**Hot-swap E3.S solid-state drive in its carrier**

**Who and why**
- Operators of our rack servers replace failed drives from the front aisle with the server running. They need a 1.6 TB NVMe drive that one person can swap in seconds, without tools.

**Volume and cost**
- 200,000 a year.
- Case, carrier and front hardware together: at most $7. Board and chips have their own budget.

**Must fit**
- Drive: SFF-TA-1008 E3.S 1T, 76 x 112.75 x 7.5 mm. Card edge: SFF-TA-1002 1C, 1.57 mm thick.
- The drive must come out of its carrier on the bench, to serve in other E3.S bays.
- Our bay: 9.3 mm pitch; side grooves 80 mm apart and 8.3 mm high. The left side of the carrier must reach 109 mm behind the drive's front face as a key; the right must stop at 105 mm.
- The bay's right wall starts 13.1 mm ahead of the drive's front face with a steel bar 1.6 mm long, then a 7.5 mm window. The carrier may bear on the bar.

**Use**
- Seating or unseating takes up to 60 N at the socket. The hand should need at most 30 N, and at most 10 N to unlatch.
- Unseating must back the drive out at least 3 mm.
- The opened grip survives a 30 N pull.
- At most 25 mm in front of the drive, closed.
- At most 160 g.
- Two status lamps visible when closed.

**Environment**
- 25 W at 12 V. Server air, front to rear: 35 °C, 1.4 l/s per drive, at most 300 Pa lost.
- No opening over 10 mm in the front shield; electrical contact with the next carrier.

**Who makes it**
- We assemble boards and products. Suppliers offer machining, extrusion, moulding, folding, stamping, casting, turning, powder metal, wire forming, laser cutting, plating, painting and printing.

# The design

**Sixty newtons in a 9.3 mm slot**

I measure from the middle of the drive's front face: x to the right, y to the rear.

The socket asks for 60 N and the hand may give 30, so a plain push-pull handle is out. A jackscrew needs a tool or many turns between the fingers. That leaves a lever, and the only thing the bay offers to push on is the bar in its right wall. A lever hinged on a horizontal axis would swing across the neighbours and could not reach that bar well. So the lever lies across the front and turns on an upright pin near the right side, at x = 33.3, y = -11.6.

Its free end is 48.8 mm from the pin. A lug on the other side reaches 8.5 mm out, through the carrier's side and into the window, and bears on the bar's rear edge. The force at the lever's end is at most 60 x 8.5 / 48.8 = 10.5 N. Within 20 mm of the pin, though, the hand would need more than 30 N, latch included. So a pad of five ribs, raised 1 mm at the free end, shows where to press: at its middle, 40 mm from the pin, the force is 13 N. The finger scoop stops 21.5 mm from the pin, and at its middle, 29 mm from the pin, the force is 17 N. For unseating, a finger at the lever's heel, 8.2 mm from the pin, pushes on the front of the same bar. It meets the bar at about 41 degrees and by 75 degrees has moved the drive back about 4 mm.

I want the lever moulded, because the cost aim rules out machining it and it needs a scoop, lamp windows and a latch pocket. But the lug also stops the open lever. A 30 N pull at the lever's end, square to it, then puts 30 x 48.8 / 6.4 = 229 N on the lug and bends its root at about 100 MPa, too near the strength of a moulding. So the lug belongs to a separate cam of sintered stainless steel on the same pin. On closing, the cam's tail bears on the lever's front wall about 12 mm from the pin. On opening, its nose takes the load from a gusset 6 mm out. The same pull puts 30 x 48.8 / 6 = 244 N on that gusset. On the 2.4 x 1.8 mm where they touch this is 57 MPa, about half the strength of glass-filled PBT; the bending at the gusset's root is still to be worked out.

A slider at the left latches the lever. Its bolt hooks 1.2 mm over the lever's tip, and a stroke of 1.5 mm frees it. Its front is ramped at 22 degrees, so that closing the lever pushes it aside. The coil spring, of 0.4 mm wire with 12 active turns, gives about 1.1 N/mm. Fitted at 10 mm from 13 free, it starts near 3 N and ends near 5 N. The slider's left end sits 1.5 mm inside the rails' outer faces, so its full stroke ends level with them, 0.15 mm from the bay's side when the carrier is centred. Whether tolerances let it rub has still to be worked out.

**Holding the drive without covering it**

A tray under the drive is the obvious carrier. But neighbouring cases are only 9.3 - 7.5 = 1.8 mm apart, and a 0.8 mm floor would take nearly half of a gap that the cooling air uses. I choose a U-shaped frame instead: two rails and a cross member, stamped from 0.8 mm steel in a progressive die. It measures 79.7 mm over the rails and 8 mm high, and the rails taper at the rear to find the grooves.

Each rail is screwed to the drive's side by a countersunk M3. The head's cone ends 1.65 mm below the rail's outer face, deeper than the sheet, so a 1 mm steel spacer is spot-welded inside each rail end and carries the head. The left spacer runs on to 109 mm and is the bay's key. Two M2 screws hold the drive's front. Nothing of the carrier lies inside the drive's envelope, so with four screws out the drive slides free to the rear.

**A case that is also the heat sink**

Folded sheet shells would be cheap, but they give no thick corners to tap or solid pedestals over the chips. Machining gives both and costs too much at 200,000 a year. Die casting gives both cheaply. Zinc would fill thinner walls, but those spread the chips' heat less. At equal thickness, floor and lid alone are 76 x 105 x 2.5 mm = 20 cm3: about 132 g in zinc against 54 g in aluminium. The 160 g limit settles it: A380, with walls of 1 to 1.3 mm and the air openings as notches from the rim, which need no slides.

The board is clamped between five bosses in the base and five in the cover. Four M2 screws go in from above. A fifth, from below, ties the middle of the cover to the base against the push of the thermal pads. The pads are squeezed from 1 to 0.8 mm on both sides of the board. The cover stands 0.15 mm clear of the base's rim, so it bears on the board. A board 10% thin would use that up, so the rim must be lowered before tooling. Between board and cover there is 2.63 mm for components.

**Air past a solid latch**

At 25 W, 1.4 l/s warms by about 15 K. The lever fills most of the front, so the air goes under it and rises through four mouths in the front body's underside. It runs through ducts to six vents in the cross member, then along both sides of the board and out of a 64 mm slot at the rear. The vents are 3.9 to 5 mm wide and 5 mm high, 1.26 cm2 in all. Pegs, screws and light pipes stand between them. One extra bar splits the widest gap, 9.4 mm, which would come too close to the 10 mm shielding limit. The ducts also let a screwdriver reach the two front screws when the lever is open.

The front body holds pin, slider, ducts and light pipes within 8 mm of height. At the pin its upper ear is only about 0.65 mm thick under the pin's head. That calls for zinc die casting, which fills such walls and lets me cast three pegs and rivet them into the frame. A plastic body would need thicker ears, and the lever's fork already takes 6.1 of the 8 mm.

For contact with the next carrier I use a stainless spring strip with seven domes on top and a bare stainless land underneath. Free, a carrier is 9.7 mm over the domes; at the bay's pitch they are pressed down 0.4 mm. Both strips have ears on the body's pegs, so they are clamped against the bare-plated frame and the body can be painted all over.

**Putting it together**

1. Lenses, cam, torsion spring and label go into the lever, the lever into the front body; the pin is passed and its tail peened.
2. Slider, release spring and light pipes follow.
3. Land, spring strip and its tape go on; then the frame with its spacers, and the pegs are riveted.
4. The drive is closed by itself: pads and board on the base, the cover with its pads, four case screws, the tie screw and the label. It then slides in from the rear. The front screws are driven with the lever open, then the rail screws.

**Against the brief**

- Capacity: met, four 512 GB flash packages, 2.05 TB raw for 1.6 TB.
- Drive envelope: met as drawn, 76 x 112.75 x 7.5 mm. A thicker board lifts the cover, so its tolerance must be set by the standard's height.
- Card edge: 1.57 mm thick. Its 19 mm width and offset are provisional, as are the front screw places; all must be checked against the standards before tooling.
- Bay: met. 79.7 x 8 mm over the rails for grooves of 80 x 8.3 mm, key at 109 mm, right side at 105 mm. The thickest rigid place is the pin's head, at 8.5 mm of the 9.3 mm pitch.
- Drive separable: met, four screws.
- Hand force: met at the lever's end, with about 12 N to seat, latch included, and 10 N to unseat, and at the pressing pad's middle, with about 15 N to seat. In the scoop, seating takes 21 N at the middle and 28 N at the end nearest the pin, before friction, so that is to be tested; if it passes 30 N, the scoop must end further from the pin. Unseating there takes 17 to 23 N. Within 20 mm of the pin it still exceeds 30 N. Neither pad nor scoop reaches that stretch, but whether hands keep out of it is to be tested (if not, the label there must warn them off), and the scoop's grip, only 16 mm wide, is to be tried by hand.
- Unlatching: about 5 N by calculation; to be tested.
- Backing out: met, about 4 mm for the 3 mm asked. The finger that does it is plastic and rubs on the steel bar; its wear is to be tested.
- 30 N pull on the open lever: to be tested.
- Projection: met, 21.5 mm over the pressing pad, of 25 mm.
- Mass: met as modelled, 138 g of 160 g. The board's small parts aren't in the model and must stay within the other 22 g.
- Lamps: two lenses show in the closed lever; their brightness is to be tested.
- Swap without tools: met, by slider and lever alone; its seconds are to be timed.
- 25 W at 12 V: 2.1 A through the card edge; chip temperatures and the start on a live socket are to be tested.
- Air: to be tested. I estimate 230 Pa if all of it goes through the drive, but about half will probably pass over the case. The inlet is only 20% of the front, the price of a solid lever and slider.
- Shield openings: met in the cross member. The longest is the slider's slot, 7 x 2.3 mm, under the 10 mm limit.
- Contact with the neighbour: met between the domes, 7.7 mm apart. Missed beyond the outer domes: 16 to 17 mm at each end have no contact, so the slit between carriers is over the 10 mm limit there. Before release, one more spring contact must stand midway in each of these stretches, with bare land below to match, which leaves 8 to 9 mm; its shape has still to be worked out, as the slider and the pin's head leave it little room.
- Cost: not costed. Cast case, stamped frame and moulded lever serve it, but quotes must show the $7 before release.
- Volume: the tooled processes suit 200,000 a year. Spot welding isn't among those our suppliers offer, so a source must be found or the spacers riveted.

The model does not have the extra end contacts and their matching land yet.

design.py (build123d, millimetres) builds the pieces and their assembly, and ends with product, the parts list, where each made piece names the folder of its shop programs. Its other words: bodies: what moves as one, the first standing still; joins: how the copies of a body hold; joints: a tree, each at 0 in the pose drawn; after: joints that move first; holds_by: the pair that keeps a setting, or hand, or load; stops: copies that meet at the end of a range; springs: their two ends; order: each copy with the way it comes from, and how far; show: about six seconds of the product at work; comes_out: pulls right out; part_of: the larger machine; yearly: how many are made in a year; spec: the ratings, loads, sizes and flows of such a product; tools: tool points with their payload. Part 1 of 2:

FILE: design.py
"""E3.S NVMe solid-state drive in its hot-swap carrier.

The carrier's pieces share one datum: the middle of the drive's front face. The drive's share the middle of its lower front edge.
"""
import math

from build123d import *


# Drive: SFF-TA-1008 E3.S 1T, 76 x 112.75 x 7.5 over the card edge
DRIVE_W, DRIVE_L, DRIVE_T = 76, 112.75, 7.5
CASE_L, CASE_R = 105, 2
COVER_T, FLOOR_T, WALL_T, REAR_T = 1.3, 1.2, 1.3, 1
COVER_Z = DRIVE_T - COVER_T
BASE_H = COVER_Z - 0.15  # the cover bears on the board, of whatever thickness, and not on the rim
DRAFT_OUT, DRAFT_IN = 2, 5
CASE_SCREW_X, CASE_SCREW_Y = (-23.6, 30), (9.3, 100.7)
CASE_SCREWS = [(x, y) for y in CASE_SCREW_Y for x in CASE_SCREW_X]
RECESS_D, RECESS_DEPTH = 4.4, 2
CASE_SCREW_D, CASE_SCREW_PITCH, CASE_SCREW_L, COVER_HOLE_D = 2, 0.4, 5, 2.8
TIE_AT, TIE_HOLE_D, TIE_HEAD_D, TIE_SUNK = (0, 63.6), 2.5, 4.5, 0.1  # a fifth screw, from below, keeps the pads from bowing the case
TIE_TAP = 3.5
FRONT_SCREW_X, FRONT_BLOCK = (-4.8, 19.2), (4, 4.6)  # M2 mounting holes in the front face, at guessed places
SEAT_D, POST_D, POST_H, BOSS_D = 6, 3.6, 1.4, 6.2
LIP_X, LIP_Y, LIP_H = (34.7, 36.5), (3.5, 93), 2.2
RAMP_W, RAMP_Y, RAMP_DEPTH = 10, (95, 104), 0.3
SIDE_SCREW_Y, RAIL_SCREW_D, RAIL_SCREW_PITCH, RAIL_SCREW_L = 97.6, 3, 0.5, 6
BLOCK_X, BLOCK_L = 33.8, 6  # tapped blocks in the rear corners
LABEL_SIZE, LABEL_Y, LABEL_T, LABEL_SUNK = (63, 25.4), 27.5, 0.1, 0.15

# Board, with an SFF-TA-1002 1C card edge: 56 fingers at 0.6, 1.57 thick; its width and place are guessed
BOARD_T, BOARD_Z, BOARD_INSET = 1.57, 2, 2
BOARD_TOP = BOARD_Z + BOARD_T
TONGUE_X, TONGUE_W, FINGERS, FINGER_PITCH = -10.6, 19, 28, 0.6
BEVEL, BEVEL_L, TONGUE_PLAY, POST_HOLE_D = 20, 0.7, 0.3, 3.75
CONTROLLER_AT, CONTROLLER_SIZE = (-6.5, 78), (19, 19, 1.8)
FLASH_Y, FLASH_PITCH, FLASH_SIZE = 50, 16, (12, 18, 1.3)
FLASH_AT = [((i - 1.5) * FLASH_PITCH, FLASH_Y) for i in range(4)]
FLASH_PAD_SIZE, CONTROLLER_PAD_SIZE = (6, 18), (18, 18)  # the flash pads lie along the air
PAD_T, PAD_GAP = 1, 0.8  # free and squeezed
PAD_R, LABEL_R, FILM_R = 1, 1.5, 0.6
LAMP_X, LAMP_WINDOW_D = (3.2, 11.2), 2

# Frame: the rails run in the maker's own bay
CARRIER_T = 8
MID = CARRIER_T / 2
DRIVE_Z = MID - DRIVE_T / 2
SHEET_T, BEND_R, SPACER_T = 0.8, 0.6, 1
RAIL_X = DRIVE_W / 2 + SPACER_T + 0.05  # inner face
RAIL_OUT = RAIL_X + SHEET_T
CROSS_Y = 0  # the cross member lies on the drive's front face, and nothing of the carrier stands behind it
TAPER_Y, TIP_H, NICK_Y = 97, 5.2, 81
RIB_Y, RIB_W, RIB_H = (4, 79), 1.8, 0.9
RAIL_HEAD_D, SINK_D, SINK_DEPTH = 5.5, 6.3, 0.45  # ISO 7046 M3 in an ISO 15065 countersink, which runs on into the spacer
SPACER_SINK_D = SINK_D - 2 * SHEET_T
SPACER_Y, KEY_END, SPACER_H = 92, 109, 6.5
PIVOT = Vector(33.3, -11.6)
EAR_X = (-14.5, 15)  # pegs that also hold the EMI spring and land
PEG_X = (*EAR_X, PIVOT.X)  # cast on the body and riveted flush in the cross member; the last takes the lever's pull
PEG_D, PEG_HOLE_D, PEG_HEAD_D, PEG_PROUD = 2.2, 2.3, 3.2, 0.3
FRONT_SCREW_HOLE_D, PIPE_HOLE_D = 2.4, 1.7

# Front body
BODY_X, BAR_X, SIDE_DRAFT = 39.6, -38.7, 0.15
BODY_REAR, BODY_FRONT, BAR_Y = CROSS_Y - SHEET_T, -13.6, -5.4
SEAM_X = (-29, -25)  # the slanted seam beside the slider
EAR_ROOT_X, EAR_APEX, EAR_CORNER_Y, EAR_R = 27.7, (33.8, -21), -12.8, 4.5
PIN_D, PIN_TAIL_D, PIN_HEAD_D, PIN_HEAD_H = 3, 2.5, 5, 0.7
PIN_SEAT_D, PIN_SEAT_DEPTH, PEEN_D = 6.8, 0.2, 3.5
LOWER_EAR_APEX, LOWER_EAR_CORNER_Y = (34, -17.5, 3.3), -8
FORK_X, FORK_FLOOR, FORK_H, STOP_Y = (27.3, 38.8), -2.4, 6.1, -7.5
WINDOW_Y, WINDOW_H = (-7.8, -4.2), 4  # the finger's and the lug's way through the side wall
BODY_WALL = 1
CRADLE_D, CRADLE_W, PEG_POST_W = 2.6, 3.8, 3  # a bored rib for each light pipe, a post under each peg
WEDGE_X, WEDGE_L, WEDGE_ROOT, WEDGE_TIP = -9, 3.4, (2.8, 3.2), (2.4, 0.6)  # centres the lever's tip before the bolt snaps in
SLOT_END, SLOT_H = -16.5, 1.8  # guide of the slider's blade
SLIDE_DRAFT = 0.6

# EMI spring, and the bare land under the body on which the neighbour's domes close
DOMES, DOME_PITCH, DOME_X, DOME_Y = 7, 7.7, 0.6, -8.4
DOME_AT = [(DOME_X + (i - (DOMES - 1) / 2) * DOME_PITCH, DOME_Y) for i in range(DOMES)]
DOME_W, DOME_L, DOME_H, FINGER_LIFT = 4.2, 7, 1.6, 4.5  # at the bay's 9.3 pitch the neighbour presses the domes down by 0.4
EMI_T, EMI_R, EMI_WEB, SPINE_Y, NECK_W = 0.15, 0.6, 1.3, -2.6, 3
EAR_W = 4
STRIP_L, STRIP_Y, STRIP_T = 54.8, -4.6, 0.2
SPINE_L = STRIP_L - 0.4
EMI_Z = MID - STRIP_T - EMI_T
POCKET_W, POCKET_TIP_W, POCKET_Y, POCKET_DEPTH = 5.4, 3.2, (-12.5, -9.5), 0.85  # the floor stops a finger at 0.6, before it takes a set
LAND_X, LAND_Y, LAND_R, LAND_WEB, LAND_PLAY = (-24.8, 27.5), -9.9, 0.3, 1.5, 0.2
LAND_REAR = BODY_REAR - EMI_T

# Lever and cam. Lug and finger straddle a bar of the bay's side wall, 1.6 long, with a window of 7.5 behind it.
# Closing, the lug draws the carrier in by the bar's rear edge; opening, the finger pushes it 4 out by the bar's front edge.
LEVER_T, LEVER_REAR, LEVER_FRONT, HUB_R = 5.9, -13.8, -20.5, 5.3
LEVER_TIP = [(-13.9, LEVER_REAR), (-15.5, -18.5), (-13.5, LEVER_FRONT)]
HEEL = 3.9  # the end face, from the pivot
EJECT_R, EJECT_ANGLE = 8.2, -56  # the finger is the heel's tip, drawn out by 1.9 so that it reaches the bar
LEVER_WALL, CHANNEL_X, CHANNEL_TOP, GUIDE_END = 1.4, (-11.2, 27.1), 1.3, -5.2
CLEVIS_X, CLEVIS_H, HUB_FILLET = 28.5, 3.6, 1
GUSSET, POST_Y = 3.2, PIVOT.Y - 0.4  # the gusset turns the cam open and bears the open stop; the post stays clear of the lug
SCOOP_X, SCOOP_Y, SCOOP_FLANK, SCOOP_DEPTH = (-3.8, 11.8), -19.2, 3.4, 0.7  # within 20 of the pivot the hand would need over 30 N
PRESS_X, PRESS_RIB, PRESS_H = [-11.5 + 2.5 * i for i in range(5)], (1.2, 4.4), 1  # the pressing pad's ribs
LAMP_D = 2.2
LENS_D, LENS_Y, CRUSH_W, CRUSH, WING = 2, (-20.3, -14), 0.4, 0.045, (4, 1.2)
PIPE_D, PIPE_COLLAR_D, PIPE_END, PIPE_TAPER = 1.5, 2.1, CROSS_Y - 0.15, (0.4, 25)
TAG_X, TAG_SIZE, TAG_DEPTH = 22.7, (15.4, 4.2), 0.25
CATCH_Y, CATCH_POCKET, CATCH_ROOF = -15.2, (-12.4, -18), 2
OPEN = 75
CAM_T, LUG_L, LUG_Y = 3.4, 8.5, (0.1, 3.3)  # from the pivot
CAM_WEB, CAM_PLAY, TAIL_X, TAIL_TIP, TAIL_PAD = 1.5, 0.1, 19, 2.2, 4
CAM_STEP = CAM_WEB - CAM_T / 2
COIL_SEAT = [(3.5, LUG_Y[1]), (2.7, 0), (2.7, -1.1), (-0.4, -4)]  # from the pivot
COIL_R, COIL_WIRE, COIL_PITCH, COIL_TURNS, COIL_PRELOAD, LEG_X = 2.3, 0.4, 0.45, 3, 15, -4.5
COIL_Z = CAM_STEP + COIL_WIRE / 2 + 0.05

# Release slider
PLAY, STROKE = 0.15, 1.5
SLIDER_LEFT = STROKE - RAIL_OUT
SLIDER_FRONT, SLIDER_RIGHT = -17.6, (-14.3, -16.3)
NOSE = [(-31.6, SLIDER_FRONT), (-32.6, -18.8), (-35.6, -18.8), (SLIDER_LEFT, -15.9)]
SLOPE, SLOPE_W = 17, 2.4  # the bevel along its front and its slanted corner
CHEVRONS, CHEVRON_X, CHEVRON_PITCH, CHEVRON_W, CHEVRON_ARM, CHEVRON_H = 3, -29.8, 2.1, 1.2, 2.6, 0.4
SLIDER_WALL, CORE_DEPTH, BLADE_T, FOOT_X = 1.2, 6.2, 1.5, (-27.5, -22)
BOLT_X, BOLT_T, BOLT_RAMP = -13.2, 2.4, 22  # the ramp in degrees
SPRING_D, SPRING_WIRE, SPRING_L, SPRING_FREE, SPRING_Y = 3, 0.4, 10, 13, -2.5

# Air way, 1.2 cm2 at the least: in under the lever, through the body, the cross member and the drive's front wall, along the board and out at the rear
DUCT_X, DUCT_Z, DUCT_END = (-17, FORK_X[0] - BODY_WALL), (-2.8, 2.35), -5
MOUTH_Y, BYPASS_Y = LAND_Y - LAND_PLAY, -9.4  # the ducts have no floor before the land; the first room reaches past its peg's post
VENT_X, VENT_H, VENT_R = (-21, 30.8), 5, 0.5
PEG_BAR, SCREW_BAR, MULLION_X, MULLION_W, LAMP_POST_W = 5, 4.4, 26.1, 1, 3.2  # what stands between the vents
OPENING_W = 64  # of the case, front and rear


def across(y):
    """The upright plane at y, facing the front."""
    return Plane.XZ.offset(-y)


def span(u, v, r=0):
    """A rectangle between two pairs of limits."""
    with Locations((sum(u) / 2, sum(v) / 2)):
        size = abs(u[1] - u[0]), abs(v[1] - v[0])
        return RectangleRounded(*size, r) if r else Rectangle(*size)


def outline(*corners):
    """A polygon of (x, y) or (x, y, radius) corners."""
    with BuildSketch() as sketch:
        Polygon(*[c[:2] for c in corners])
        for x, y, r in (c for c in corners if len(c) == 3):
            fillet(sketch.vertices().sort_by_distance((x, y))[0], r)
    return sketch.sketch


def turned(x, y, angle):
    """A point of the lever, given from the pivot, with the lever open by angle."""
    return tuple(PIVOT + Vector(x, y).rotate(Axis.Z, angle))[:2]


def gaps(limits, *bars):
    """The openings between two limits in x, beside bars of (places, width)."""
    sides = [x + side * w / 2 for x, w in sorted((x, w) for xs, w in bars for x in xs) for side in (-1, 1)]
    ends = [limits[0], *sides, limits[1]]
    return [(left, right) for left, right in zip(ends[::2], ends[1::2]) if right - left > 1]


def inlet_corners():
    """The inside of the base's front wall, which is open to the air between the tapped blocks and the lamps' posts."""
    def inside(x):
        return x, FRONT_BLOCK[1] if any(abs(x - screw) < FRONT_BLOCK[0] for screw in FRONT_SCREW_X) else WALL_T, 0.5
    inlets = gaps((-OPENING_W / 2, OPENING_W / 2), (FRONT_SCREW_X, FRONT_BLOCK[0]), (LAMP_X, LAMP_POST_W))
    return [c for left, right in inlets for c in (inside(left), (left, -3, 1.5), (right, -3, 1.5), inside(right))]


def make_base(drilled=True):
    half, gap = DRIVE_W / 2, BASE_H - BOARD_Z + TONGUE_PLAY
    with BuildPart() as base:
        with BuildSketch(Plane.XY.offset(BASE_H)):
            span((-half, half), (0, CASE_L), CASE_R)
        extrude(amount=-BASE_H, taper=DRAFT_OUT)
        x, y, rear = half - WALL_T, SIDE_SCREW_Y - BLOCK_L / 2, CASE_L - REAR_T
        side = [(x, WALL_T, 1.5), (x, y, 1.5), (BLOCK_X, y, 1), (BLOCK_X, rear, 1.5)]
        with BuildPart(mode=Mode.SUBTRACT) as room:
            with BuildSketch(Plane.XY.offset(BASE_H)):
                add(outline(*inlet_corners(), *side, *[(-x, y, r) for x, y, r in side[::-1]]))
            extrude(amount=FLOOR_T - BASE_H, taper=DRAFT_IN)
            fillet(room.edges().group_by(Axis.Z)[0], 0.8)
        with BuildSketch(across(CASE_L)) as slot, Locations((0, BASE_H)):  # the air's and the card edge's way through the rear wall
            Trapezoid(OPENING_W, gap, 90 - DRAFT_IN, rotation=180, align=(Align.CENTER, Align.MIN))
            fillet(slot.vertices().group_by(Axis.Y)[0], 0.8)
        extrude(amount=3, mode=Mode.SUBTRACT)
        # seats under the board, and posts that locate it
        for z, d, h, places in (FLOOR_T, SEAT_D, BOARD_Z - FLOOR_T, [*CASE_SCREWS, TIE_AT]), (BOARD_Z, POST_D, POST_H, CASE_SCREWS):
            with BuildSketch(Plane.XY.offset(z)), Locations(*places):
                Circle(d / 2)
            extrude(amount=h, taper=DRAFT_IN)
        with Locations(Location(TIE_AT, (180, 0, 0))):
            CounterSinkHole(TIE_HOLE_D / 2, TIE_HEAD_D / 2 + TIE_SUNK, BOARD_Z, 90)
        if not drilled:
            return base.part
        with Locations(*[(x, y, BOARD_Z + POST_H) for x, y in CASE_SCREWS]):
            Hole(CASE_SCREW_D / 2)
        with BuildSketch(Plane.YZ), Locations((SIDE_SCREW_Y, DRIVE_T / 2)):
            Circle(RAIL_SCREW_D / 2)
        extrude(amount=half, both=True, mode=Mode.SUBTRACT)
        # mounting holes and lamp windows in the front wall
        for xs, d in (FRONT_SCREW_X, CASE_SCREW_D), (LAMP_X, LAMP_WINDOW_D):
            with BuildSketch(across(0)), Locations(*[(x, DRIVE_T / 2) for x in xs]):
                Circle(d / 2)
            extrude(amount=-FRONT_BLOCK[1] - 1, mode=Mode.SUBTRACT)
    return base.part


def make_cover(drilled=True):
    with BuildPart() as cover:
        with BuildSketch(Plane.XY.offset(COVER_Z)):
            span((-DRIVE_W / 2, DRIVE_W / 2), (0, CASE_L), CASE_R)
        extrude(amount=COVER_T, taper=DRAFT_OUT)
        fillet(cover.edges().group_by(Axis.Z)[-1], 0.3)
        # bosses that clamp the board, and a heat pedestal over each flash package
        with BuildSketch(Plane.XY.offset(COVER_Z)), Locations(*CASE_SCREWS, TIE_AT):
            Circle(BOSS_D / 2)
        extrude(amount=BOARD_TOP - COVER_Z, taper=DRAFT_IN)
        with BuildSketch(Plane.XY.offset(BOARD_TOP)), Locations(TIE_AT):
            Circle(POST_D / 2)
        extrude(amount=-POST_H, taper=DRAFT_IN)
        with BuildSketch(Plane.XY.offset(COVER_Z)):  # side lips locate it in the base, stiffen it and overlap the seam
            for side in 1, -1:
                span([side * x for x in LIP_X], LIP_Y, 0.6)
        extrude(amount=-LIP_H, taper=DRAFT_IN)
        with BuildSketch(Plane.XY.offset(COVER_Z)), Locations(*FLASH_AT):
            RectangleRounded(FLASH_PAD_SIZE[0] + 1, FLASH_PAD_SIZE[1] + 1, 1.5)
        extrude(amount=BOARD_TOP + FLASH_SIZE[2] + PAD_GAP - COVER_Z, taper=30)
        for x in CASE_SCREW_X:
            with BuildSketch(Plane.YZ.offset(x)):
                Polygon((RAMP_Y[0], DRIVE_T), (RAMP_Y[1], DRIVE_T - RAMP_DEPTH), (RAMP_Y[1] + 0.1, DRIVE_T))
            extrude(amount=RAMP_W / 2, both=True, mode=Mode.SUBTRACT)
        for d, depth in (RECESS_D, RECESS_DEPTH), (COVER_HOLE_D, DRIVE_T - BOARD_TOP):
            with BuildSketch(Plane.XY.offset(DRIVE_T)), Locations(*CASE_SCREWS):
                Circle(d / 2)
            extrude(amount=-depth, taper=DRAFT_OUT, mode=Mode.SUBTRACT)
        with BuildSketch(Plane.XY.offset(DRIVE_T)), Locations((0, LABEL_Y)):
            RectangleRounded(*[size + 0.6 for size in LABEL_SIZE], LABEL_R + 0.3)
        extrude(amount=-LABEL_SUNK, mode=Mode.SUBTRACT)
        if drilled:
            with Locations(Location((*TIE_AT, BOARD_TOP - POST_H), (180, 0, 0))):
                Hole(CASE_SCREW_D / 2, TIE_TAP)
    return cover.part


def round_front_blocks(front, room):
    """The corners of an edge that runs along y = front, and passes the two tapped blocks with some room."""
    w, y = FRONT_BLOCK[0] / 2 + room, FRONT_BLOCK[1] + room
    return [c for x in FRONT_SCREW_X for c in ((x - w, front, 1), (x - w, y, 1), (x + w, y, 1), (x + w, front, 1))]


def board_corners():
    x, front, rear = DRIVE_W / 2 - BOARD_INSET - 0.2, BOARD_INSET, CASE_L - BOARD_INSET
    step_x, step_y, r = BLOCK_X - 0.8, SIDE_SCREW_Y - BLOCK_L / 2 - 1, POST_HOLE_D / 2
    (left, right), post_y = CASE_SCREW_X, CASE_SCREW_Y[1] - r
    t0, t1 = TONGUE_X - TONGUE_W / 2, TONGUE_X + TONGUE_W / 2
    return [(-x, front, 1), *round_front_blocks(front, 1), (x, front, 1), (x, step_y, 1), (step_x, step_y, 1), (step_x, post_y, 0.5), (right - r, post_y, 1.8), (right - r, rear, 0.5),
            (t1, rear, 0.5), (t1, DRIVE_L - BEVEL_L), (t1 - 0.4, DRIVE_L), (t0 + 0.4, DRIVE_L), (t0, DRIVE_L - BEVEL_L), (t0, rear, 0.5),
            (left + r, rear, 0.5), (left + r, post_y, 1.8), (left - r, post_y, 1.8), (left - r, rear, 0.5), (-step_x, rear, 1), (-step_x, step_y, 1), (-x, step_y, 1)]


def make_board():
    with BuildPart() as board:
        with BuildSketch():
            add(outline(*board_corners()))
            with Locations(*CASE_SCREWS[:2], TIE_AT):
                Circle(POST_HOLE_D / 2, mode=Mode.SUBTRACT)
        extrude(amount=BOARD_T)
        with BuildSketch(Plane.YZ.offset(TONGUE_X)):
            rise = BEVEL_L * math.tan(math.radians(BEVEL))
            Polygon((DRIVE_L - BEVEL_L, 0), (DRIVE_L, 0), (DRIVE_L, rise))
            Polygon((DRIVE_L, BOARD_T - rise), (DRIVE_L, BOARD_T), (DRIVE_L - BEVEL_L, BOARD_T))
        extrude(amount=TONGUE_W / 2, both=True, mode=Mode.SUBTRACT)
    return board.part


def slab(size, t, r=0):
    with BuildPart() as part:
        with BuildSketch():
            RectangleRounded(*size, r) if r else Rectangle(*size)
        extrude(amount=t)
    return part.part


def make_controller():
    return slab(CONTROLLER_SIZE[:2], CONTROLLER_SIZE[2])


def make_flash():
    return slab(FLASH_SIZE[:2], FLASH_SIZE[2])


def make_controller_pad():
    return slab(CONTROLLER_PAD_SIZE, PAD_T, PAD_R)


def make_flash_pad():
    return slab(FLASH_PAD_SIZE, PAD_T, PAD_R)


def make_rating_label():
    return slab(LABEL_SIZE, LABEL_T, LABEL_R)


def make_capacity_label():
    return slab([s - 0.4 for s in TAG_SIZE], LABEL_T, FILM_R)


def make_emi_tape():
    return slab((SPINE_L, BODY_REAR - STRIP_Y - 0.2), STRIP_T, FILM_R)


def rail_corners():
    """One side of a rail, as (y, z)."""
    return [(NICK_Y - 0.8, MID), (NICK_Y - 0.4, MID - 0.3), (NICK_Y + 0.4, MID - 0.3), (NICK_Y + 0.8, MID), (TAPER_Y, MID), (CASE_L, TIP_H / 2, 0.8)]

def make_frame():
    with BuildPart() as frame:
        with BuildSketch():
            for grow, mode in (SHEET_T, Mode.ADD), (0, Mode.SUBTRACT):
                x, y, r = RAIL_X + grow, CROSS_Y - grow, BEND_R + grow
                add(outline((-x, y, r), (x, y, r), (x, CASE_L), (-x, CASE_L)), mode=mode)
        extrude(amount=MID, both=True)
        with BuildSketch(Plane.YZ):
            edge = [(BODY_REAR, MID), *rail_corners()]
            add(outline(*[(y, -z, *r) for y, z, *r in edge], *edge[::-1]))
        extrude(amount=DRIVE_W, both=True, mode=Mode.INTERSECT)
        for side in 1, -1:
            # the rib is pressed inward, and steadies the drive
            for grow, mode in (0, Mode.ADD), (SHEET_T, Mode.SUBTRACT):
                with BuildSketch(Plane.YZ.offset(side * (RAIL_X + grow))), Locations((sum(RIB_Y) / 2, 0)):
                    SlotOverall(RIB_Y[1] - RIB_Y[0] + 2 * RIB_H, RIB_W + 2 * RIB_H)
                extrude(amount=-side * RIB_H, taper=45, mode=mode)
            with Locations(Location((side * RAIL_OUT, SIDE_SCREW_Y, 0), (0, side * 90, 0))):
                CounterSinkHole(SINK_D / 2 - SINK_DEPTH, SINK_D / 2, 2, 90)
        with Locations(*[Location((x, CROSS_Y, 0), (-90, 0, 0)) for x in PEG_X]):
            CounterSinkHole(PEG_HOLE_D / 2, PEG_HEAD_D / 2, SHEET_T, 90)
        with BuildSketch(across(CROSS_Y)):
            for xs, d in (FRONT_SCREW_X, FRONT_SCREW_HOLE_D), (LAMP_X, PIPE_HOLE_D):
                with Locations(*[(x, 0) for x in xs]):
                    Circle(d / 2)
            span(*foot_slot(), 0.4)
            for x in vents():
                span(x, (-VENT_H / 2, VENT_H / 2), VENT_R)
        extrude(amount=2, mode=Mode.SUBTRACT)
    return frame.part


def vents():
    """The windows of the cross member, as limits in x; none is over 5 across."""
    return gaps(VENT_X, (EAR_X, PEG_BAR), (FRONT_SCREW_X, SCREW_BAR), (LAMP_X, CRADLE_W), ([MULLION_X], MULLION_W))


def foot_slot():
    """The slot in the cross member whose ends stop the slider."""
    return (FOOT_X[0] - STROKE, FOOT_X[1]), (-BLADE_T / 2 - 0.4, BLADE_T / 2 + 0.4)


def spacer_corners(end):
    """As (y, z) about the screw."""
    y0, y1, z = SPACER_Y - SIDE_SCREW_Y, end - SIDE_SCREW_Y, SPACER_H / 2
    knee = TAPER_Y + 3 - SIDE_SCREW_Y
    edge = [(y0, z, 0.6), (knee, z), (y1, TIP_H / 2, 0.6)] if end == CASE_L else [(y0, z, 0.6), (y1, z, 0.6)]
    return [*[(y, -z, *r) for y, z, *r in edge], *edge[::-1]]


def make_spacer(end=CASE_L):
    with BuildPart() as spacer:
        with BuildSketch():
            add(outline(*spacer_corners(end)))
        extrude(amount=SPACER_T)
        with Locations((0, 0, SPACER_T)):
            CounterSinkHole(SPACER_SINK_D / 2 - SINK_DEPTH, SPACER_SINK_D / 2, SPACER_T, 90)
    return spacer.part


def make_key_spacer():
    """Runs on past the case, as a key for the maker's bay."""
    return make_spacer(KEY_END)


def peg(riveted):
    """About the cross member's rear face."""
    r, head, root = PEG_D / 2, PEG_HEAD_D / 2, -SHEET_T - 2 * EMI_T
    with BuildPart() as part:
        with BuildSketch():
            Polygon((0, root), (r, root), *([(r, r - head), (head, 0), (0, 0)] if riveted else [(r, PEG_PROUD), (0, PEG_PROUD)]))
        revolve(axis=Axis.Y)
    return part.part


def make_front_body(riveted=True):
    with BuildPart() as body:
        with BuildSketch():
            add(outline((-BODY_X, BODY_REAR), (BAR_X, BAR_Y), (SEAM_X[0], BAR_Y), (SEAM_X[1], BODY_FRONT), (EAR_ROOT_X, BODY_FRONT, 1),
                        (*EAR_APEX, EAR_R), (BODY_X - SIDE_DRAFT, EAR_CORNER_Y), (BODY_X, BODY_REAR)))
        extrude(amount=MID, both=True)
        chamfer([e for e in body.edges().group_by(Axis.Z)[-1] if e.center().Y < BODY_REAR - 0.1], 0.25)
        with BuildSketch():  # the lower ear is shorter
            add(outline((EAR_ROOT_X + 1, BODY_FRONT), LOWER_EAR_APEX, (BODY_X, LOWER_EAR_CORNER_Y),
                        (BODY_X, LEVER_FRONT), (EAR_ROOT_X - 2, LEVER_FRONT), (EAR_ROOT_X - 2, BODY_FRONT)))
        extrude(amount=-MID, mode=Mode.SUBTRACT)
        # the fork for the lever, the lug's window, and a block that seats the spring and stops the open lug
        depth = FORK_FLOOR - LEVER_FRONT
        grow = depth * math.tan(math.radians(SLIDE_DRAFT))
        with BuildPart(mode=Mode.SUBTRACT) as fork:
            with BuildSketch(across(LEVER_FRONT)):
                span((FORK_X[0] - grow, FORK_X[1] + grow), (-FORK_H / 2 - grow, FORK_H / 2 + grow))
            extrude(amount=-depth, taper=SLIDE_DRAFT)
            fillet(fork.edges().group_by(Axis.Y)[-1], 0.3)
        for y, h in zip(WINDOW_Y, (FORK_H + grow, WINDOW_H)):
            with BuildSketch(across(y)):
                span((FORK_X[1] - 1, BODY_X + 1), (-h / 2, h / 2))
            extrude(amount=y - LEVER_FRONT, taper=-SLIDE_DRAFT, mode=Mode.SUBTRACT)
        with BuildSketch():
            near, far = (turned(x, LUG_Y[1], OPEN) for x in (5.2, 10))
            Polygon((FORK_X[0] - 0.2, far[1]), (FORK_X[0] - 0.2, STOP_Y), (PIVOT.X + LEG_X + 0.7, STOP_Y), near, far)
        extrude(amount=FORK_H / 2 + grow, both=True)
        for y, size in (BODY_FRONT, WEDGE_ROOT), (BODY_FRONT - WEDGE_L, WEDGE_TIP):
            with BuildSketch(across(y)), Locations((WEDGE_X, 0)):
                Rectangle(*size)
        loft()
        # air ducts from the front, with their mouths below; through them the front screws are reached behind the open lever
        for z, end in (DUCT_Z, DUCT_END), ((-MID - 1, DUCT_Z[1]), MOUTH_Y):
            with BuildSketch(across(BODY_FRONT)):
                for x in gaps(DUCT_X, ([WEDGE_X], WEDGE_ROOT[0]), (LAMP_X, CRADLE_W)):
                    span(x, z, 0.5)
            extrude(amount=BODY_FRONT - end, taper=SLIDE_DRAFT, mode=Mode.SUBTRACT)
        # from the rear: rooms that spread the air over the vents, the light pipes' bores, a guide for the slider's blade, a pocket for its spring
        inner, r = BODY_FRONT + BODY_WALL, SPRING_D / 2 + PLAY
        for i, x in enumerate(gaps(VENT_X, (EAR_X, PEG_POST_W), (LAMP_X, CRADLE_W))):
            with BuildSketch(across(BODY_REAR)):
                span(x, DUCT_Z, 0.5)
            extrude(amount=BODY_REAR - (DUCT_END if i else BYPASS_Y), taper=SLIDE_DRAFT, mode=Mode.SUBTRACT)
        for d, end, draft in (CRADLE_D, inner, SLIDE_DRAFT), (PIPE_HOLE_D, BODY_FRONT, 0):
            with BuildSketch(across(BODY_REAR)), Locations(*[(x, 0) for x in LAMP_X]):
                Circle(d / 2)
            extrude(amount=BODY_REAR - end, taper=draft, mode=Mode.SUBTRACT)
        for x, z, floor in ((-BODY_X - 1, SLOT_END), (-SLOT_H / 2 - 0.1, SLOT_H / 2 + 0.1), inner), ((FOOT_X[0] - SPRING_L, FOOT_X[0] + 1), (-r, r), SPRING_Y - r):
            with BuildPart(mode=Mode.SUBTRACT) as pocket:
                with BuildSketch(across(BODY_REAR)):
                    span(x, z, 0.5)
                extrude(amount=BODY_REAR - floor, taper=SLIDE_DRAFT)
                fillet(pocket.edges().group_by(Axis.Y)[0], 0.3)
        # seats of the EMI land and spring, and a pocket for each dome
        with BuildSketch(Plane.YZ.offset(LAND_X[0] - LAND_PLAY)):
            front, y, z, top = LAND_Y - LAND_PLAY, LAND_REAR - EMI_T, EMI_T - MID, EAR_W / 2 + LAND_PLAY
            add(outline((front, -MID), (BODY_REAR, -MID), (BODY_REAR, top), (y, top), (y, z, LAND_R), (front, z)))
        extrude(amount=LAND_X[1] - LAND_X[0] + 2 * LAND_PLAY, mode=Mode.SUBTRACT)
        with BuildSketch(Plane.YZ.offset(DOME_X)):
            y = BODY_REAR - EMI_T
            add(outline((STRIP_Y, MID), (STRIP_Y, EMI_Z), (y, EMI_Z, EMI_R), (y, -MID), (BODY_REAR, -MID), (BODY_REAR, MID)))
        extrude(amount=STRIP_L / 2, both=True, mode=Mode.SUBTRACT)
        edge = [(POCKET_TIP_W / 2, POCKET_Y[0], 1.5), (POCKET_W / 2, POCKET_Y[1], 3), (POCKET_W / 2, SPINE_Y, 0.5)]
        with BuildSketch(Plane.XY.offset(MID)), Locations(*[(x, 0) for x, _ in DOME_AT]):
            add(outline(*edge, *[(-x, y, r) for x, y, r in edge[::-1]]))
        extrude(amount=-POCKET_DEPTH, taper=5, mode=Mode.SUBTRACT)
        with Locations((PIVOT.X, PIVOT.Y, MID)):
            CounterBoreHole(PIN_D / 2, PIN_SEAT_D / 2, PIN_SEAT_DEPTH, MID)
        with Locations(Location((PIVOT.X, PIVOT.Y, -MID), (180, 0, 0))):
            CounterSinkHole(PIN_TAIL_D / 2, PEEN_D / 2, MID, 90)
        with Locations(*[(x, CROSS_Y) for x in PEG_X]):
            add(peg(riveted))
    return body.part


def dome(less):
    """The whole spheroid of which a dome is the cap, made smaller by less."""
    r = (DOME_W**2 / 4 + DOME_H**2) / (2 * DOME_H)
    axis = Axis((0, 0, EMI_Z + EMI_T + DOME_H - r), (0, 1, 0))
    with BuildPart() as ball:
        with BuildSketch(Plane(axis.position)):
            Ellipse(r - less, r * DOME_L / DOME_W - less)
            split(bisect_by=Plane.YZ)
        revolve(axis=axis)
    return ball.part.rotate(axis, 90)


def lifted(shape):
    """A finger is bent up where it leaves the tape."""
    return shape.rotate(Axis((0, STRIP_Y - DOME_Y, EMI_Z), (1, 0, 0)), -FINGER_LIFT)


def make_emi_spring(pierced=True):
    with BuildPart() as finger:
        add(dome(0))
        split(bisect_by=Plane.XY.offset(EMI_Z))
        with BuildSketch(Plane.XY.offset(EMI_Z)):
            span((-NECK_W / 2, NECK_W / 2), (0, STRIP_Y - DOME_Y))
        extrude(amount=EMI_T)
        add(dome(EMI_T), mode=Mode.SUBTRACT)
    with BuildPart() as spring:
        with BuildSketch(Plane.YZ.offset(DOME_X)):
            y, foot, top = BODY_REAR - EMI_T, -EAR_W / 2, EMI_Z + EMI_T
            add(outline((SPINE_Y, top), (SPINE_Y, EMI_Z), (y, EMI_Z, EMI_R), (y, foot), (BODY_REAR, foot), (BODY_REAR, top, EMI_R + EMI_T)))
        extrude(amount=SPINE_L / 2, both=True)
        # the web keeps two ears, which are riveted between body and frame
        with BuildSketch(across(BODY_REAR)):
            span((-BODY_X, BODY_X), (-MID, EMI_Z - EMI_WEB))
            with Locations(*[(x, 0) for x in EAR_X]):
                Rectangle(EAR_W, CARRIER_T, mode=Mode.SUBTRACT)
                if pierced:
                    Circle(PEG_HOLE_D / 2)
        extrude(amount=EMI_T, mode=Mode.SUBTRACT)
        with BuildSketch(Plane.XY.offset(EMI_Z)):
            for x, _ in DOME_AT:
                span((x - NECK_W / 2, x + NECK_W / 2), (STRIP_Y, SPINE_Y))
        extrude(amount=EMI_T)
        with Locations(*DOME_AT):
            add(lifted(finger.part))
    return spring.part


def make_emi_land():
    with BuildPart() as land:
        with BuildSketch(Plane.YZ.offset(LAND_X[0])):
            y, z, top = LAND_REAR - EMI_T, EMI_T - MID, EAR_W / 2
            add(outline((LAND_Y, -MID), (LAND_REAR, -MID, LAND_R + EMI_T), (LAND_REAR, top), (y, top), (y, z, LAND_R), (LAND_Y, z)))
        extrude(amount=LAND_X[1] - LAND_X[0])
        with BuildSketch(across(LAND_REAR)):  # its ears lie on the spring's
            span((-BODY_X, BODY_X), (LAND_WEB - MID, MID))
            with Locations(*[(x, 0) for x in EAR_X]):
                Rectangle(EAR_W, CARRIER_T, mode=Mode.SUBTRACT)
                Circle(PEG_HOLE_D / 2)
        extrude(amount=EMI_T, mode=Mode.SUBTRACT)
    return land.part


def nest_corners(play=0):
    """The inside of the lever's heel, in which the cam's nose lies."""
    front, x = LEVER_FRONT + LEVER_WALL + play, CLEVIS_X + play
    return [(x, PIVOT.Y), (x, front), (PIVOT.X - 0.4, front), (PIVOT.X + HEEL - 0.9, front + HEEL - 0.5)]


def make_lever():
    heel = (PIVOT.X + HEEL, LEVER_FRONT + HEEL)
    with BuildPart() as lever:
        with BuildSketch():
            add(outline((*LEVER_TIP[0], 0.5), (*LEVER_TIP[1], 1.2), (*LEVER_TIP[2], 1.2), (PIVOT.X, LEVER_FRONT, 0.8), (*turned(EJECT_R, 0, EJECT_ANGLE), 0.4), heel,
                        (heel[0], PIVOT.Y), (PIVOT.X - HUB_R, PIVOT.Y), (PIVOT.X - HUB_R - 0.05, LEVER_REAR, HUB_FILLET)))
            with Locations(PIVOT):
                Circle(HUB_R)
        extrude(amount=LEVER_T / 2, both=True)
        chamfer([e for e in lever.edges().filter_by(Plane.XY) if e.center().Y < heel[1] and e.center().X < heel[0] - 1], 0.25)
        # cored from behind: a channel along the arm, higher for the body's wedge, a way for the cam's tail, and a clevis with a post in front of the lug
        floor = LEVER_FRONT + LEVER_WALL
        for x, top in (CHANNEL_X, CHANNEL_TOP), ((CHANNEL_X[0], GUIDE_END), CLEVIS_H / 2), ((CHANNEL_X[1] - 2, CLEVIS_X + 1), CAM_STEP + CAM_PLAY):
            with BuildPart(mode=Mode.SUBTRACT):
                with BuildSketch(across(floor)):
                    span(x, (-CLEVIS_H / 2, top), 0.5)
                extrude(amount=floor - LEVER_REAR, taper=-SLIDE_DRAFT)
        with BuildPart(mode=Mode.SUBTRACT):
            x, far, rear = heel[0] + 0.1, PIVOT.X + 2 * HUB_R, PIVOT.Y + HUB_R
            with BuildSketch():
                Polygon(*nest_corners()[1:], heel, (far, heel[1]), (far, LEVER_REAR), (x, LEVER_REAR), (x, POST_Y), (far, POST_Y), (far, rear),
                        (CLEVIS_X - 2, rear), (CLEVIS_X - 2, LEVER_REAR), (CLEVIS_X - 0.1, LEVER_REAR))
            extrude(amount=LEVER_T / 2, both=True)
            with BuildSketch(across(floor)):
                span((CLEVIS_X - 2, far), (-CLEVIS_H / 2, CLEVIS_H / 2))
            extrude(amount=floor - rear, taper=-SLIDE_DRAFT, mode=Mode.INTERSECT)
        # gusset beside the cam's nose, over its web and in front of the spring's leg
        with BuildSketch(Plane.XY.offset(CAM_STEP + CAM_PLAY)):
            x = nest_corners()[2][0] - CAM_PLAY
            add(outline((x - GUSSET, floor), (x, floor), (x, floor + GUSSET, 0.3)))
        extrude(amount=LEVER_T / 2 - CAM_STEP - CAM_PLAY)
        # finger scoop
        with BuildPart(mode=Mode.SUBTRACT):
            x0, x1 = SCOOP_X
            with BuildSketch():
                add(outline((x0, LEVER_REAR), (x0 + SCOOP_FLANK, SCOOP_Y, 3), (x1 - SCOOP_FLANK, SCOOP_Y, 3), (x1, LEVER_REAR)))
            extrude(amount=LEVER_T)
            with BuildSketch(Plane.YZ):
                Polygon((SCOOP_Y, LEVER_T / 2), (SCOOP_Y, LEVER_T / 2 - 0.1), (LEVER_REAR, LEVER_T / 2 - SCOOP_DEPTH), (LEVER_REAR, LEVER_T / 2))
            extrude(amount=BODY_X, both=True, mode=Mode.INTERSECT)
        # pressing pad at the free end, of upright ribs, as a solid one would leave a thick wall
        with BuildSketch(across(LEVER_FRONT + 0.2)), Locations(*[(x, 0) for x in PRESS_X]):
            RectangleRounded(*PRESS_RIB, 0.4)
        extrude(amount=PRESS_H + 0.2, taper=DRAFT_IN)
        # pocket for the slider's bolt, open below; its rear wall is the catch
        with BuildSketch(Plane.XY.offset(CATCH_ROOF)):
            span((LEVER_TIP[1][0] - 1, CATCH_POCKET[0]), (CATCH_POCKET[1], CATCH_Y))
        extrude(amount=-LEVER_T, taper=-SLIDE_DRAFT, mode=Mode.SUBTRACT)
        with BuildSketch(across(LEVER_FRONT)), Locations((TAG_X, 0)):
            RectangleRounded(*TAG_SIZE, 0.8)
        extrude(amount=-TAG_DEPTH, mode=Mode.SUBTRACT)
        with BuildSketch(across(LEVER_FRONT)), Locations(*[(x, 0) for x in LAMP_X]):
            Circle(LAMP_D / 2)
        extrude(amount=-LEVER_WALL, mode=Mode.SUBTRACT)
        with Locations(PIVOT):
            Hole(PIN_D / 2)
    return lever.part


def make_cam():
    """Its tail lies on the lever's front wall and takes the closing torque there; its nose takes the opening one from the lever's gusset."""
    x, y, _ = PIVOT
    side, (front, rear) = x + HEEL, [y + s for s in LUG_Y]
    knee, floor = nest_corners(CAM_PLAY)[2], LEVER_FRONT + LEVER_WALL
    nose_and_lug = [knee, (side, knee[1] + side - knee[0]), (side, front, 0.4), (x + LUG_L, front, 0.4), (x + LUG_L, rear, 1)]
    tail = [(CHANNEL_X[1], LEVER_REAR - 0.2, 3), (TAIL_X, floor + TAIL_TIP, 0.8), (TAIL_X, floor, 0.8), (TAIL_X + TAIL_PAD, floor)]
    with BuildPart() as cam:
        with BuildSketch(Plane.XY.offset(-CAM_T / 2)):
            add(outline(*nose_and_lug, (x - 2, rear, 2), *tail))
            with Locations(PIVOT):
                Circle(PIN_D / 2 + 0.05, mode=Mode.SUBTRACT)
        extrude(amount=CAM_WEB)
        # the spring lies on the web; nose and lug have the full thickness, and seat its coil until the pin is in
        with BuildSketch(Plane.XY.offset(CAM_STEP)):
            add(outline(*nose_and_lug, *[(x + u, y + v) for u, v in COIL_SEAT]))
        extrude(amount=CAM_T - CAM_WEB)
    return cam.part


def pin_profile(peened=True):
    """As (r, z), from the head to the tail. Its point and its cone lead it through lever, spring and cam."""
    seat, shoulder, r, tail = MID - PIN_SEAT_DEPTH, -FORK_H / 2 - 0.1, PIN_D / 2 - 0.05, PIN_TAIL_D / 2 - 0.05
    sink = (PEEN_D - PIN_TAIL_D) / 2
    end = [(tail, sink - MID), (tail + sink, -MID), (0, -MID)] if peened else [(tail, 0.1 - MID), (tail - 0.5, -0.4 - MID), (0, -0.4 - MID)]
    top = seat + PIN_HEAD_H
    return [(0, top), (PIN_HEAD_D / 2 - 0.25, top), (PIN_HEAD_D / 2, top - 0.25), (PIN_HEAD_D / 2, seat), (r, seat), (r, shoulder + 0.45), (tail, shoulder), *end]


def make_pivot_pin(peened=True):
    with BuildPart() as pin:
        with BuildSketch(Plane.XZ):
            Polygon(*pin_profile(peened))
        revolve()
    return pin.part


def spring_path():
    """The torsion spring about the pivot: tip of the lever's leg, angles at which the coil begins and ends, tip of the body's leg."""
    tips = [Vector(LEG_X, y - PIVOT.Y) for y in (LEVER_FRONT + LEVER_WALL + COIL_WIRE / 2, STOP_Y - COIL_WIRE / 2)]
    start, end = [math.degrees(math.atan2(t.Y, t.X) + way * math.acos(COIL_R / t.length)) for t, way in zip(tips, (1, -1))]
    return tips[0], start, end + 360 * COIL_TURNS, tips[1]


def make_lever_spring():
    first, start, end, last = spring_path()
    height = (end - start) / 360 * COIL_PITCH
    with BuildPart() as spring:
        with BuildLine() as wire:
            coil = Helix(COIL_PITCH, height, COIL_R, mode=Mode.PRIVATE).rotate(Axis.Z, start)
            add(coil)
            Line(first, coil @ 0)
            Line(coil @ 1, last + (0, 0, height))
        with BuildSketch(Plane(first, z_dir=coil @ 0 - first)):
            Circle(COIL_WIRE / 2)
        sweep(path=wire.wire())
    return spring.part


def make_light_pipe():
    """Runs from the cross member, before the drive's lamp window, to the body's face."""
    rear, front = BODY_REAR - PLAY, BODY_FRONT + BODY_WALL + PLAY
    with BuildPart() as pipe:
        for d, y0, y1 in (PIPE_D, BODY_FRONT + PLAY, PIPE_END - PIPE_TAPER[0]), (PIPE_COLLAR_D, rear - 1.2, rear), (PIPE_COLLAR_D, front, front + 1.2):
            with BuildSketch(across(y1)):
                Circle(d / 2)
            extrude(amount=y1 - y0)
        extrude(pipe.faces().sort_by(Axis.Y)[-1], PIPE_TAPER[0], taper=PIPE_TAPER[1])
    return pipe.part

def make_lens():
    """Carries a pipe's light on through the lever. Four ribs crush in the window, and two wings seat behind it."""
    floor = LEVER_FRONT + LEVER_WALL
    with BuildPart() as lens:
        with BuildSketch(across(LENS_Y[1])):
            Circle(LENS_D / 2)
        extrude(amount=LENS_Y[1] - LENS_Y[0])
        with BuildSketch(across(floor)):
            Rectangle(2 * LAMP_D, CRUSH_W)
            Rectangle(CRUSH_W, 2 * LAMP_D)
            Circle(LAMP_D / 2 + CRUSH, mode=Mode.INTERSECT)
        extrude(amount=floor - LENS_Y[0])
        with BuildSketch(across(floor)):
            Rectangle(*WING)
        extrude(amount=-1)
    return lens.part


def slider_corners():
    rear, seam = BAR_Y - PLAY, BODY_FRONT - PLAY
    return [(SLIDER_LEFT, rear), NOSE[3], (*NOSE[2], 1), (*NOSE[1], 1), (*NOSE[0], 1), (SLIDER_RIGHT[1], SLIDER_FRONT), (SLIDER_RIGHT[0], seam), (SEAM_X[1] - PLAY, seam), (SEAM_X[0] - PLAY, rear)]


def make_slider():
    plan = slider_corners()
    with BuildPart() as slider:
        with BuildSketch():
            add(outline(*plan))
        extrude(amount=MID, taper=1)
        for corner, along in (NOSE[0], Vector(1, 0)), (NOSE[3], (Vector(NOSE[2]) - Vector(NOSE[3])).normalized()):
            brow = Vector(*corner, MID) + along.rotate(Axis.Z, 90) * SLOPE_W
            split(bisect_by=Plane(brow, z_dir=Vector(0, 0, -1).rotate(Axis((0, 0, 0), along), SLOPE)))
        # the blade runs behind the body's front wall, its foot takes the spring; the bolt holds the lever
        inner, left, guide = BODY_FRONT + BODY_WALL + PLAY, SLIDER_LEFT + 1, SPRING_Y - SPRING_D / 2 - PLAY
        with BuildSketch():
            Polygon((left, guide), (left, inner), (SLOT_END - 0.5, inner), (SLOT_END - 0.5, inner + 2.5), (FOOT_X[1], BAR_Y), (FOOT_X[1], CROSS_Y - PLAY), (FOOT_X[0], CROSS_Y - PLAY), (FOOT_X[0], guide))
        extrude(amount=BLADE_T / 2)
        with BuildSketch():
            root, y, front = SLIDER_RIGHT[1] - 1, CATCH_Y - 0.05, SLIDER_FRONT + 0.1
            Polygon((root, y), (root, front), (BOLT_X - (y - 0.3 - front) * math.tan(math.radians(BOLT_RAMP)), front), (BOLT_X, y - 0.3), (BOLT_X, y))
        extrude(amount=BOLT_T / 2)
        mirror(about=Plane.XY)
        with BuildSketch(across(SLIDER_FRONT + 0.2)), Locations(*[(CHEVRON_X + i * CHEVRON_PITCH, 0) for i in range(CHEVRONS)]):
            a, w = CHEVRON_ARM, CHEVRON_W
            add(outline((0, 0, 0.4), (a - 0.3, -a, 0.3), (a + w - 0.3, -a, 0.2), (w, 0), (a + w - 0.3, a, 0.2), (a - 0.3, a, 0.3)))
        extrude(amount=CHEVRON_H + 0.2)
        with BuildPart(mode=Mode.SUBTRACT) as core:  # hollow from below
            with BuildSketch(Plane.XY.offset(-MID)) as room:
                add(outline(*[c[:2] for c in plan]))
                offset(amount=-SLIDER_WALL, kind=Kind.INTERSECTION)
                fillet(room.vertices(), 0.5)
            extrude(amount=CORE_DEPTH, taper=1)
            fillet(core.edges().group_by(Axis.Z)[-1], 0.3)
    return slider.part


def make_release_spring():
    with BuildPart() as spring:
        with BuildSketch():
            Circle(SPRING_D / 2)
            Circle(SPRING_D / 2 - SPRING_WIRE, mode=Mode.SUBTRACT)
        extrude(amount=SPRING_L)
    return spring.part


def screw(d, length, head, top):
    """A cross-recessed screw; head is its outline as (r, z), from the shank to the top."""
    with BuildPart() as part:
        with BuildSketch(Plane.XZ):
            Polygon((0, -length), (0.38 * d, -length), (d / 2, 0.12 * d - length), *head, (0, top))
        revolve()
        with BuildSketch(Plane.XY.offset(top)):
            Rectangle(d, 0.3 * d)
            Rectangle(0.3 * d, d)
        extrude(amount=-0.4 * d, taper=10, mode=Mode.SUBTRACT)
    return part.part


def make_case_screw():
    d = CASE_SCREW_D
    return screw(d, CASE_SCREW_L, [(d / 2, 0), (d, 0), (d, 0.36 * d), (0.87 * d, 0.62 * d), (0.6 * d, 0.8 * d)], 0.8 * d)


def make_tie_screw():
    """ISO 10642, for a 1.3 key."""
    d, head = CASE_SCREW_D, TIE_HEAD_D / 2
    with BuildPart() as part:
        with BuildSketch(Plane.XZ):
            Polygon((0, -CASE_SCREW_L), (0.4 * d, -CASE_SCREW_L), (d / 2, 0.1 * d - CASE_SCREW_L), (d / 2, d / 2 - head), (head, 0), (0, 0))
        revolve()
        with BuildSketch():
            RegularPolygon(1.3 / 2, 6, major_radius=False)
        extrude(amount=-0.45 * d, mode=Mode.SUBTRACT)
    return part.part


def make_rail_screw():
    r, head, cone = RAIL_SCREW_D / 2, RAIL_HEAD_D / 2, SINK_D / 2
    return screw(RAIL_SCREW_D, RAIL_SCREW_L, [(r, r - cone), (head, head - cone), (head, 0)], 0)


def on_drive(x, y, z, turn=(0, 0, 0)):
    return Location((x, y, DRIVE_Z + z), turn)


def on_carrier(x=0, y=0, z=0, turn=(0, 0, 0)):
    return Location((x, y, MID + z), turn)


if __name__ == "__main__":
    flash, controller_pad, flash_pad, pipe, lens = make_flash(), make_controller_pad(), make_flash_pad(), make_light_pipe(), make_lens()
    case_screw, rail_screw = make_case_screw(), make_rail_screw()
    assembly = Compound(children=[
        on_drive(0, 0, 0) * make_base(),  # Base-1
        on_drive(0, 0, BOARD_Z) * make_board(),  # Board-1
        on_drive(*CONTROLLER_AT, BOARD_TOP) * make_controller(),  # Controller-1
        *[on_drive(x, y, BOARD_TOP) * flash for x, y in FLASH_AT],  # Flash package
        *[on_drive(*CONTROLLER_AT, z) * controller_pad for z in (FLOOR_T, COVER_Z - PAD_T)],  # Controller thermal pad
        *[on_drive(x, y, z) * flash_pad for z in (FLOOR_T, BOARD_TOP + FLASH_SIZE[2] + PAD_GAP - PAD_T) for x, y in FLASH_AT],  # Flash thermal pad
        on_drive(0, 0, 0) * make_cover(),  # Cover-1
        *[on_drive(x, y, DRIVE_T - RECESS_DEPTH) * case_screw for x, y in CASE_SCREWS],  # Case screw
        on_drive(*TIE_AT, TIE_SUNK, (180, 0, 0)) * make_tie_screw(),  # Tie screw-1
        on_drive(0, LABEL_Y, DRIVE_T - LABEL_SUNK) * make_rating_label(),  # Rating label-1
        on_carrier() * make_frame(),  # Frame-1
        Location(Plane.YZ.offset(RAIL_X - SPACER_T)) * Location((SIDE_SCREW_Y, MID, 0)) * make_spacer(),  # Spacer-1
        Location(Plane.YZ.offset(SPACER_T - RAIL_X)) * Location((SIDE_SCREW_Y, MID, 0), (180, 0, 0)) * make_key_spacer(),  # Key spacer-1
        *[on_carrier(side * RAIL_OUT, SIDE_SCREW_Y, 0, (0, side * 90, 0)) * rail_screw for side in (1, -1)],  # Rail screw
        on_carrier() * make_front_body(),  # Front body-1
        *[on_carrier(x, BODY_REAR, 0, (90, 0, 0)) * case_screw for x in FRONT_SCREW_X],  # Front screw
        on_carrier() * make_emi_land(),  # EMI land-1
        on_carrier() * make_emi_spring(),  # EMI spring-1
        on_carrier(DOME_X, (STRIP_Y + BODY_REAR) / 2, MID - STRIP_T) * make_emi_tape(),  # EMI tape-1
        *[on_carrier(x) * pipe for x in LAMP_X],  # Light pipe
        on_carrier() * make_lever(),  # Lever-1
        *[on_carrier(x) * lens for x in LAMP_X],  # Lens
        on_carrier(TAG_X, LEVER_FRONT + TAG_DEPTH, 0, (90, 0, 0)) * make_capacity_label(),  # Capacity label-1
        on_carrier() * make_cam(),  # Cam-1
        on_carrier(PIVOT.X, PIVOT.Y, COIL_Z) * make_lever_spring(),  # Lever spring-1
        on_carrier(PIVOT.X, PIVOT.Y) * make_pivot_pin(),  # Pivot pin-1
        on_carrier() * make_slider(),  # Release slider-1
        on_carrier(FOOT_X[0], SPRING_Y, 0, (0, -90, 0)) * make_release_spring(),  # Release spring-1
    ])


def made(folder, material, finish, **more):
    return {"folder": folder, "material": material, "finish": finish, **more}


def step(*copies, way, travel):
    return {"put": list(copies), "from": way, "travel": travel}


def copies(name, count):
    return [f"{name}-{i + 1}" for i in range(count)]


UP, DOWN, FRONT, REAR, LEFT, RIGHT = [0, 0, 1], [0, 0, -1], [0, -1, 0], [0, 1, 0], [-1, 0, 0], [1, 0, 0]
UNDONE = 360 * (RAIL_SCREW_L / RAIL_SCREW_PITCH + 1)
OPENED = {"release": STROKE, "lever": OPEN}
HANDLE = ["Lever-1", "Cam-1", "Capacity label-1", *copies("Lens", 2)]
FLASH_PADS = copies("Flash thermal pad", 8)
LOWER_PADS, UPPER_PADS = ["Controller thermal pad-1", *FLASH_PADS[:4]], ["Controller thermal pad-2", *FLASH_PADS[4:]]
lever_leg, coil_start, coil_end, body_leg = spring_path()

product = {
    "name": "E3.S NVMe SSD in a hot-swap carrier",
    "yearly": 200000,
    "part_of": "rack server",
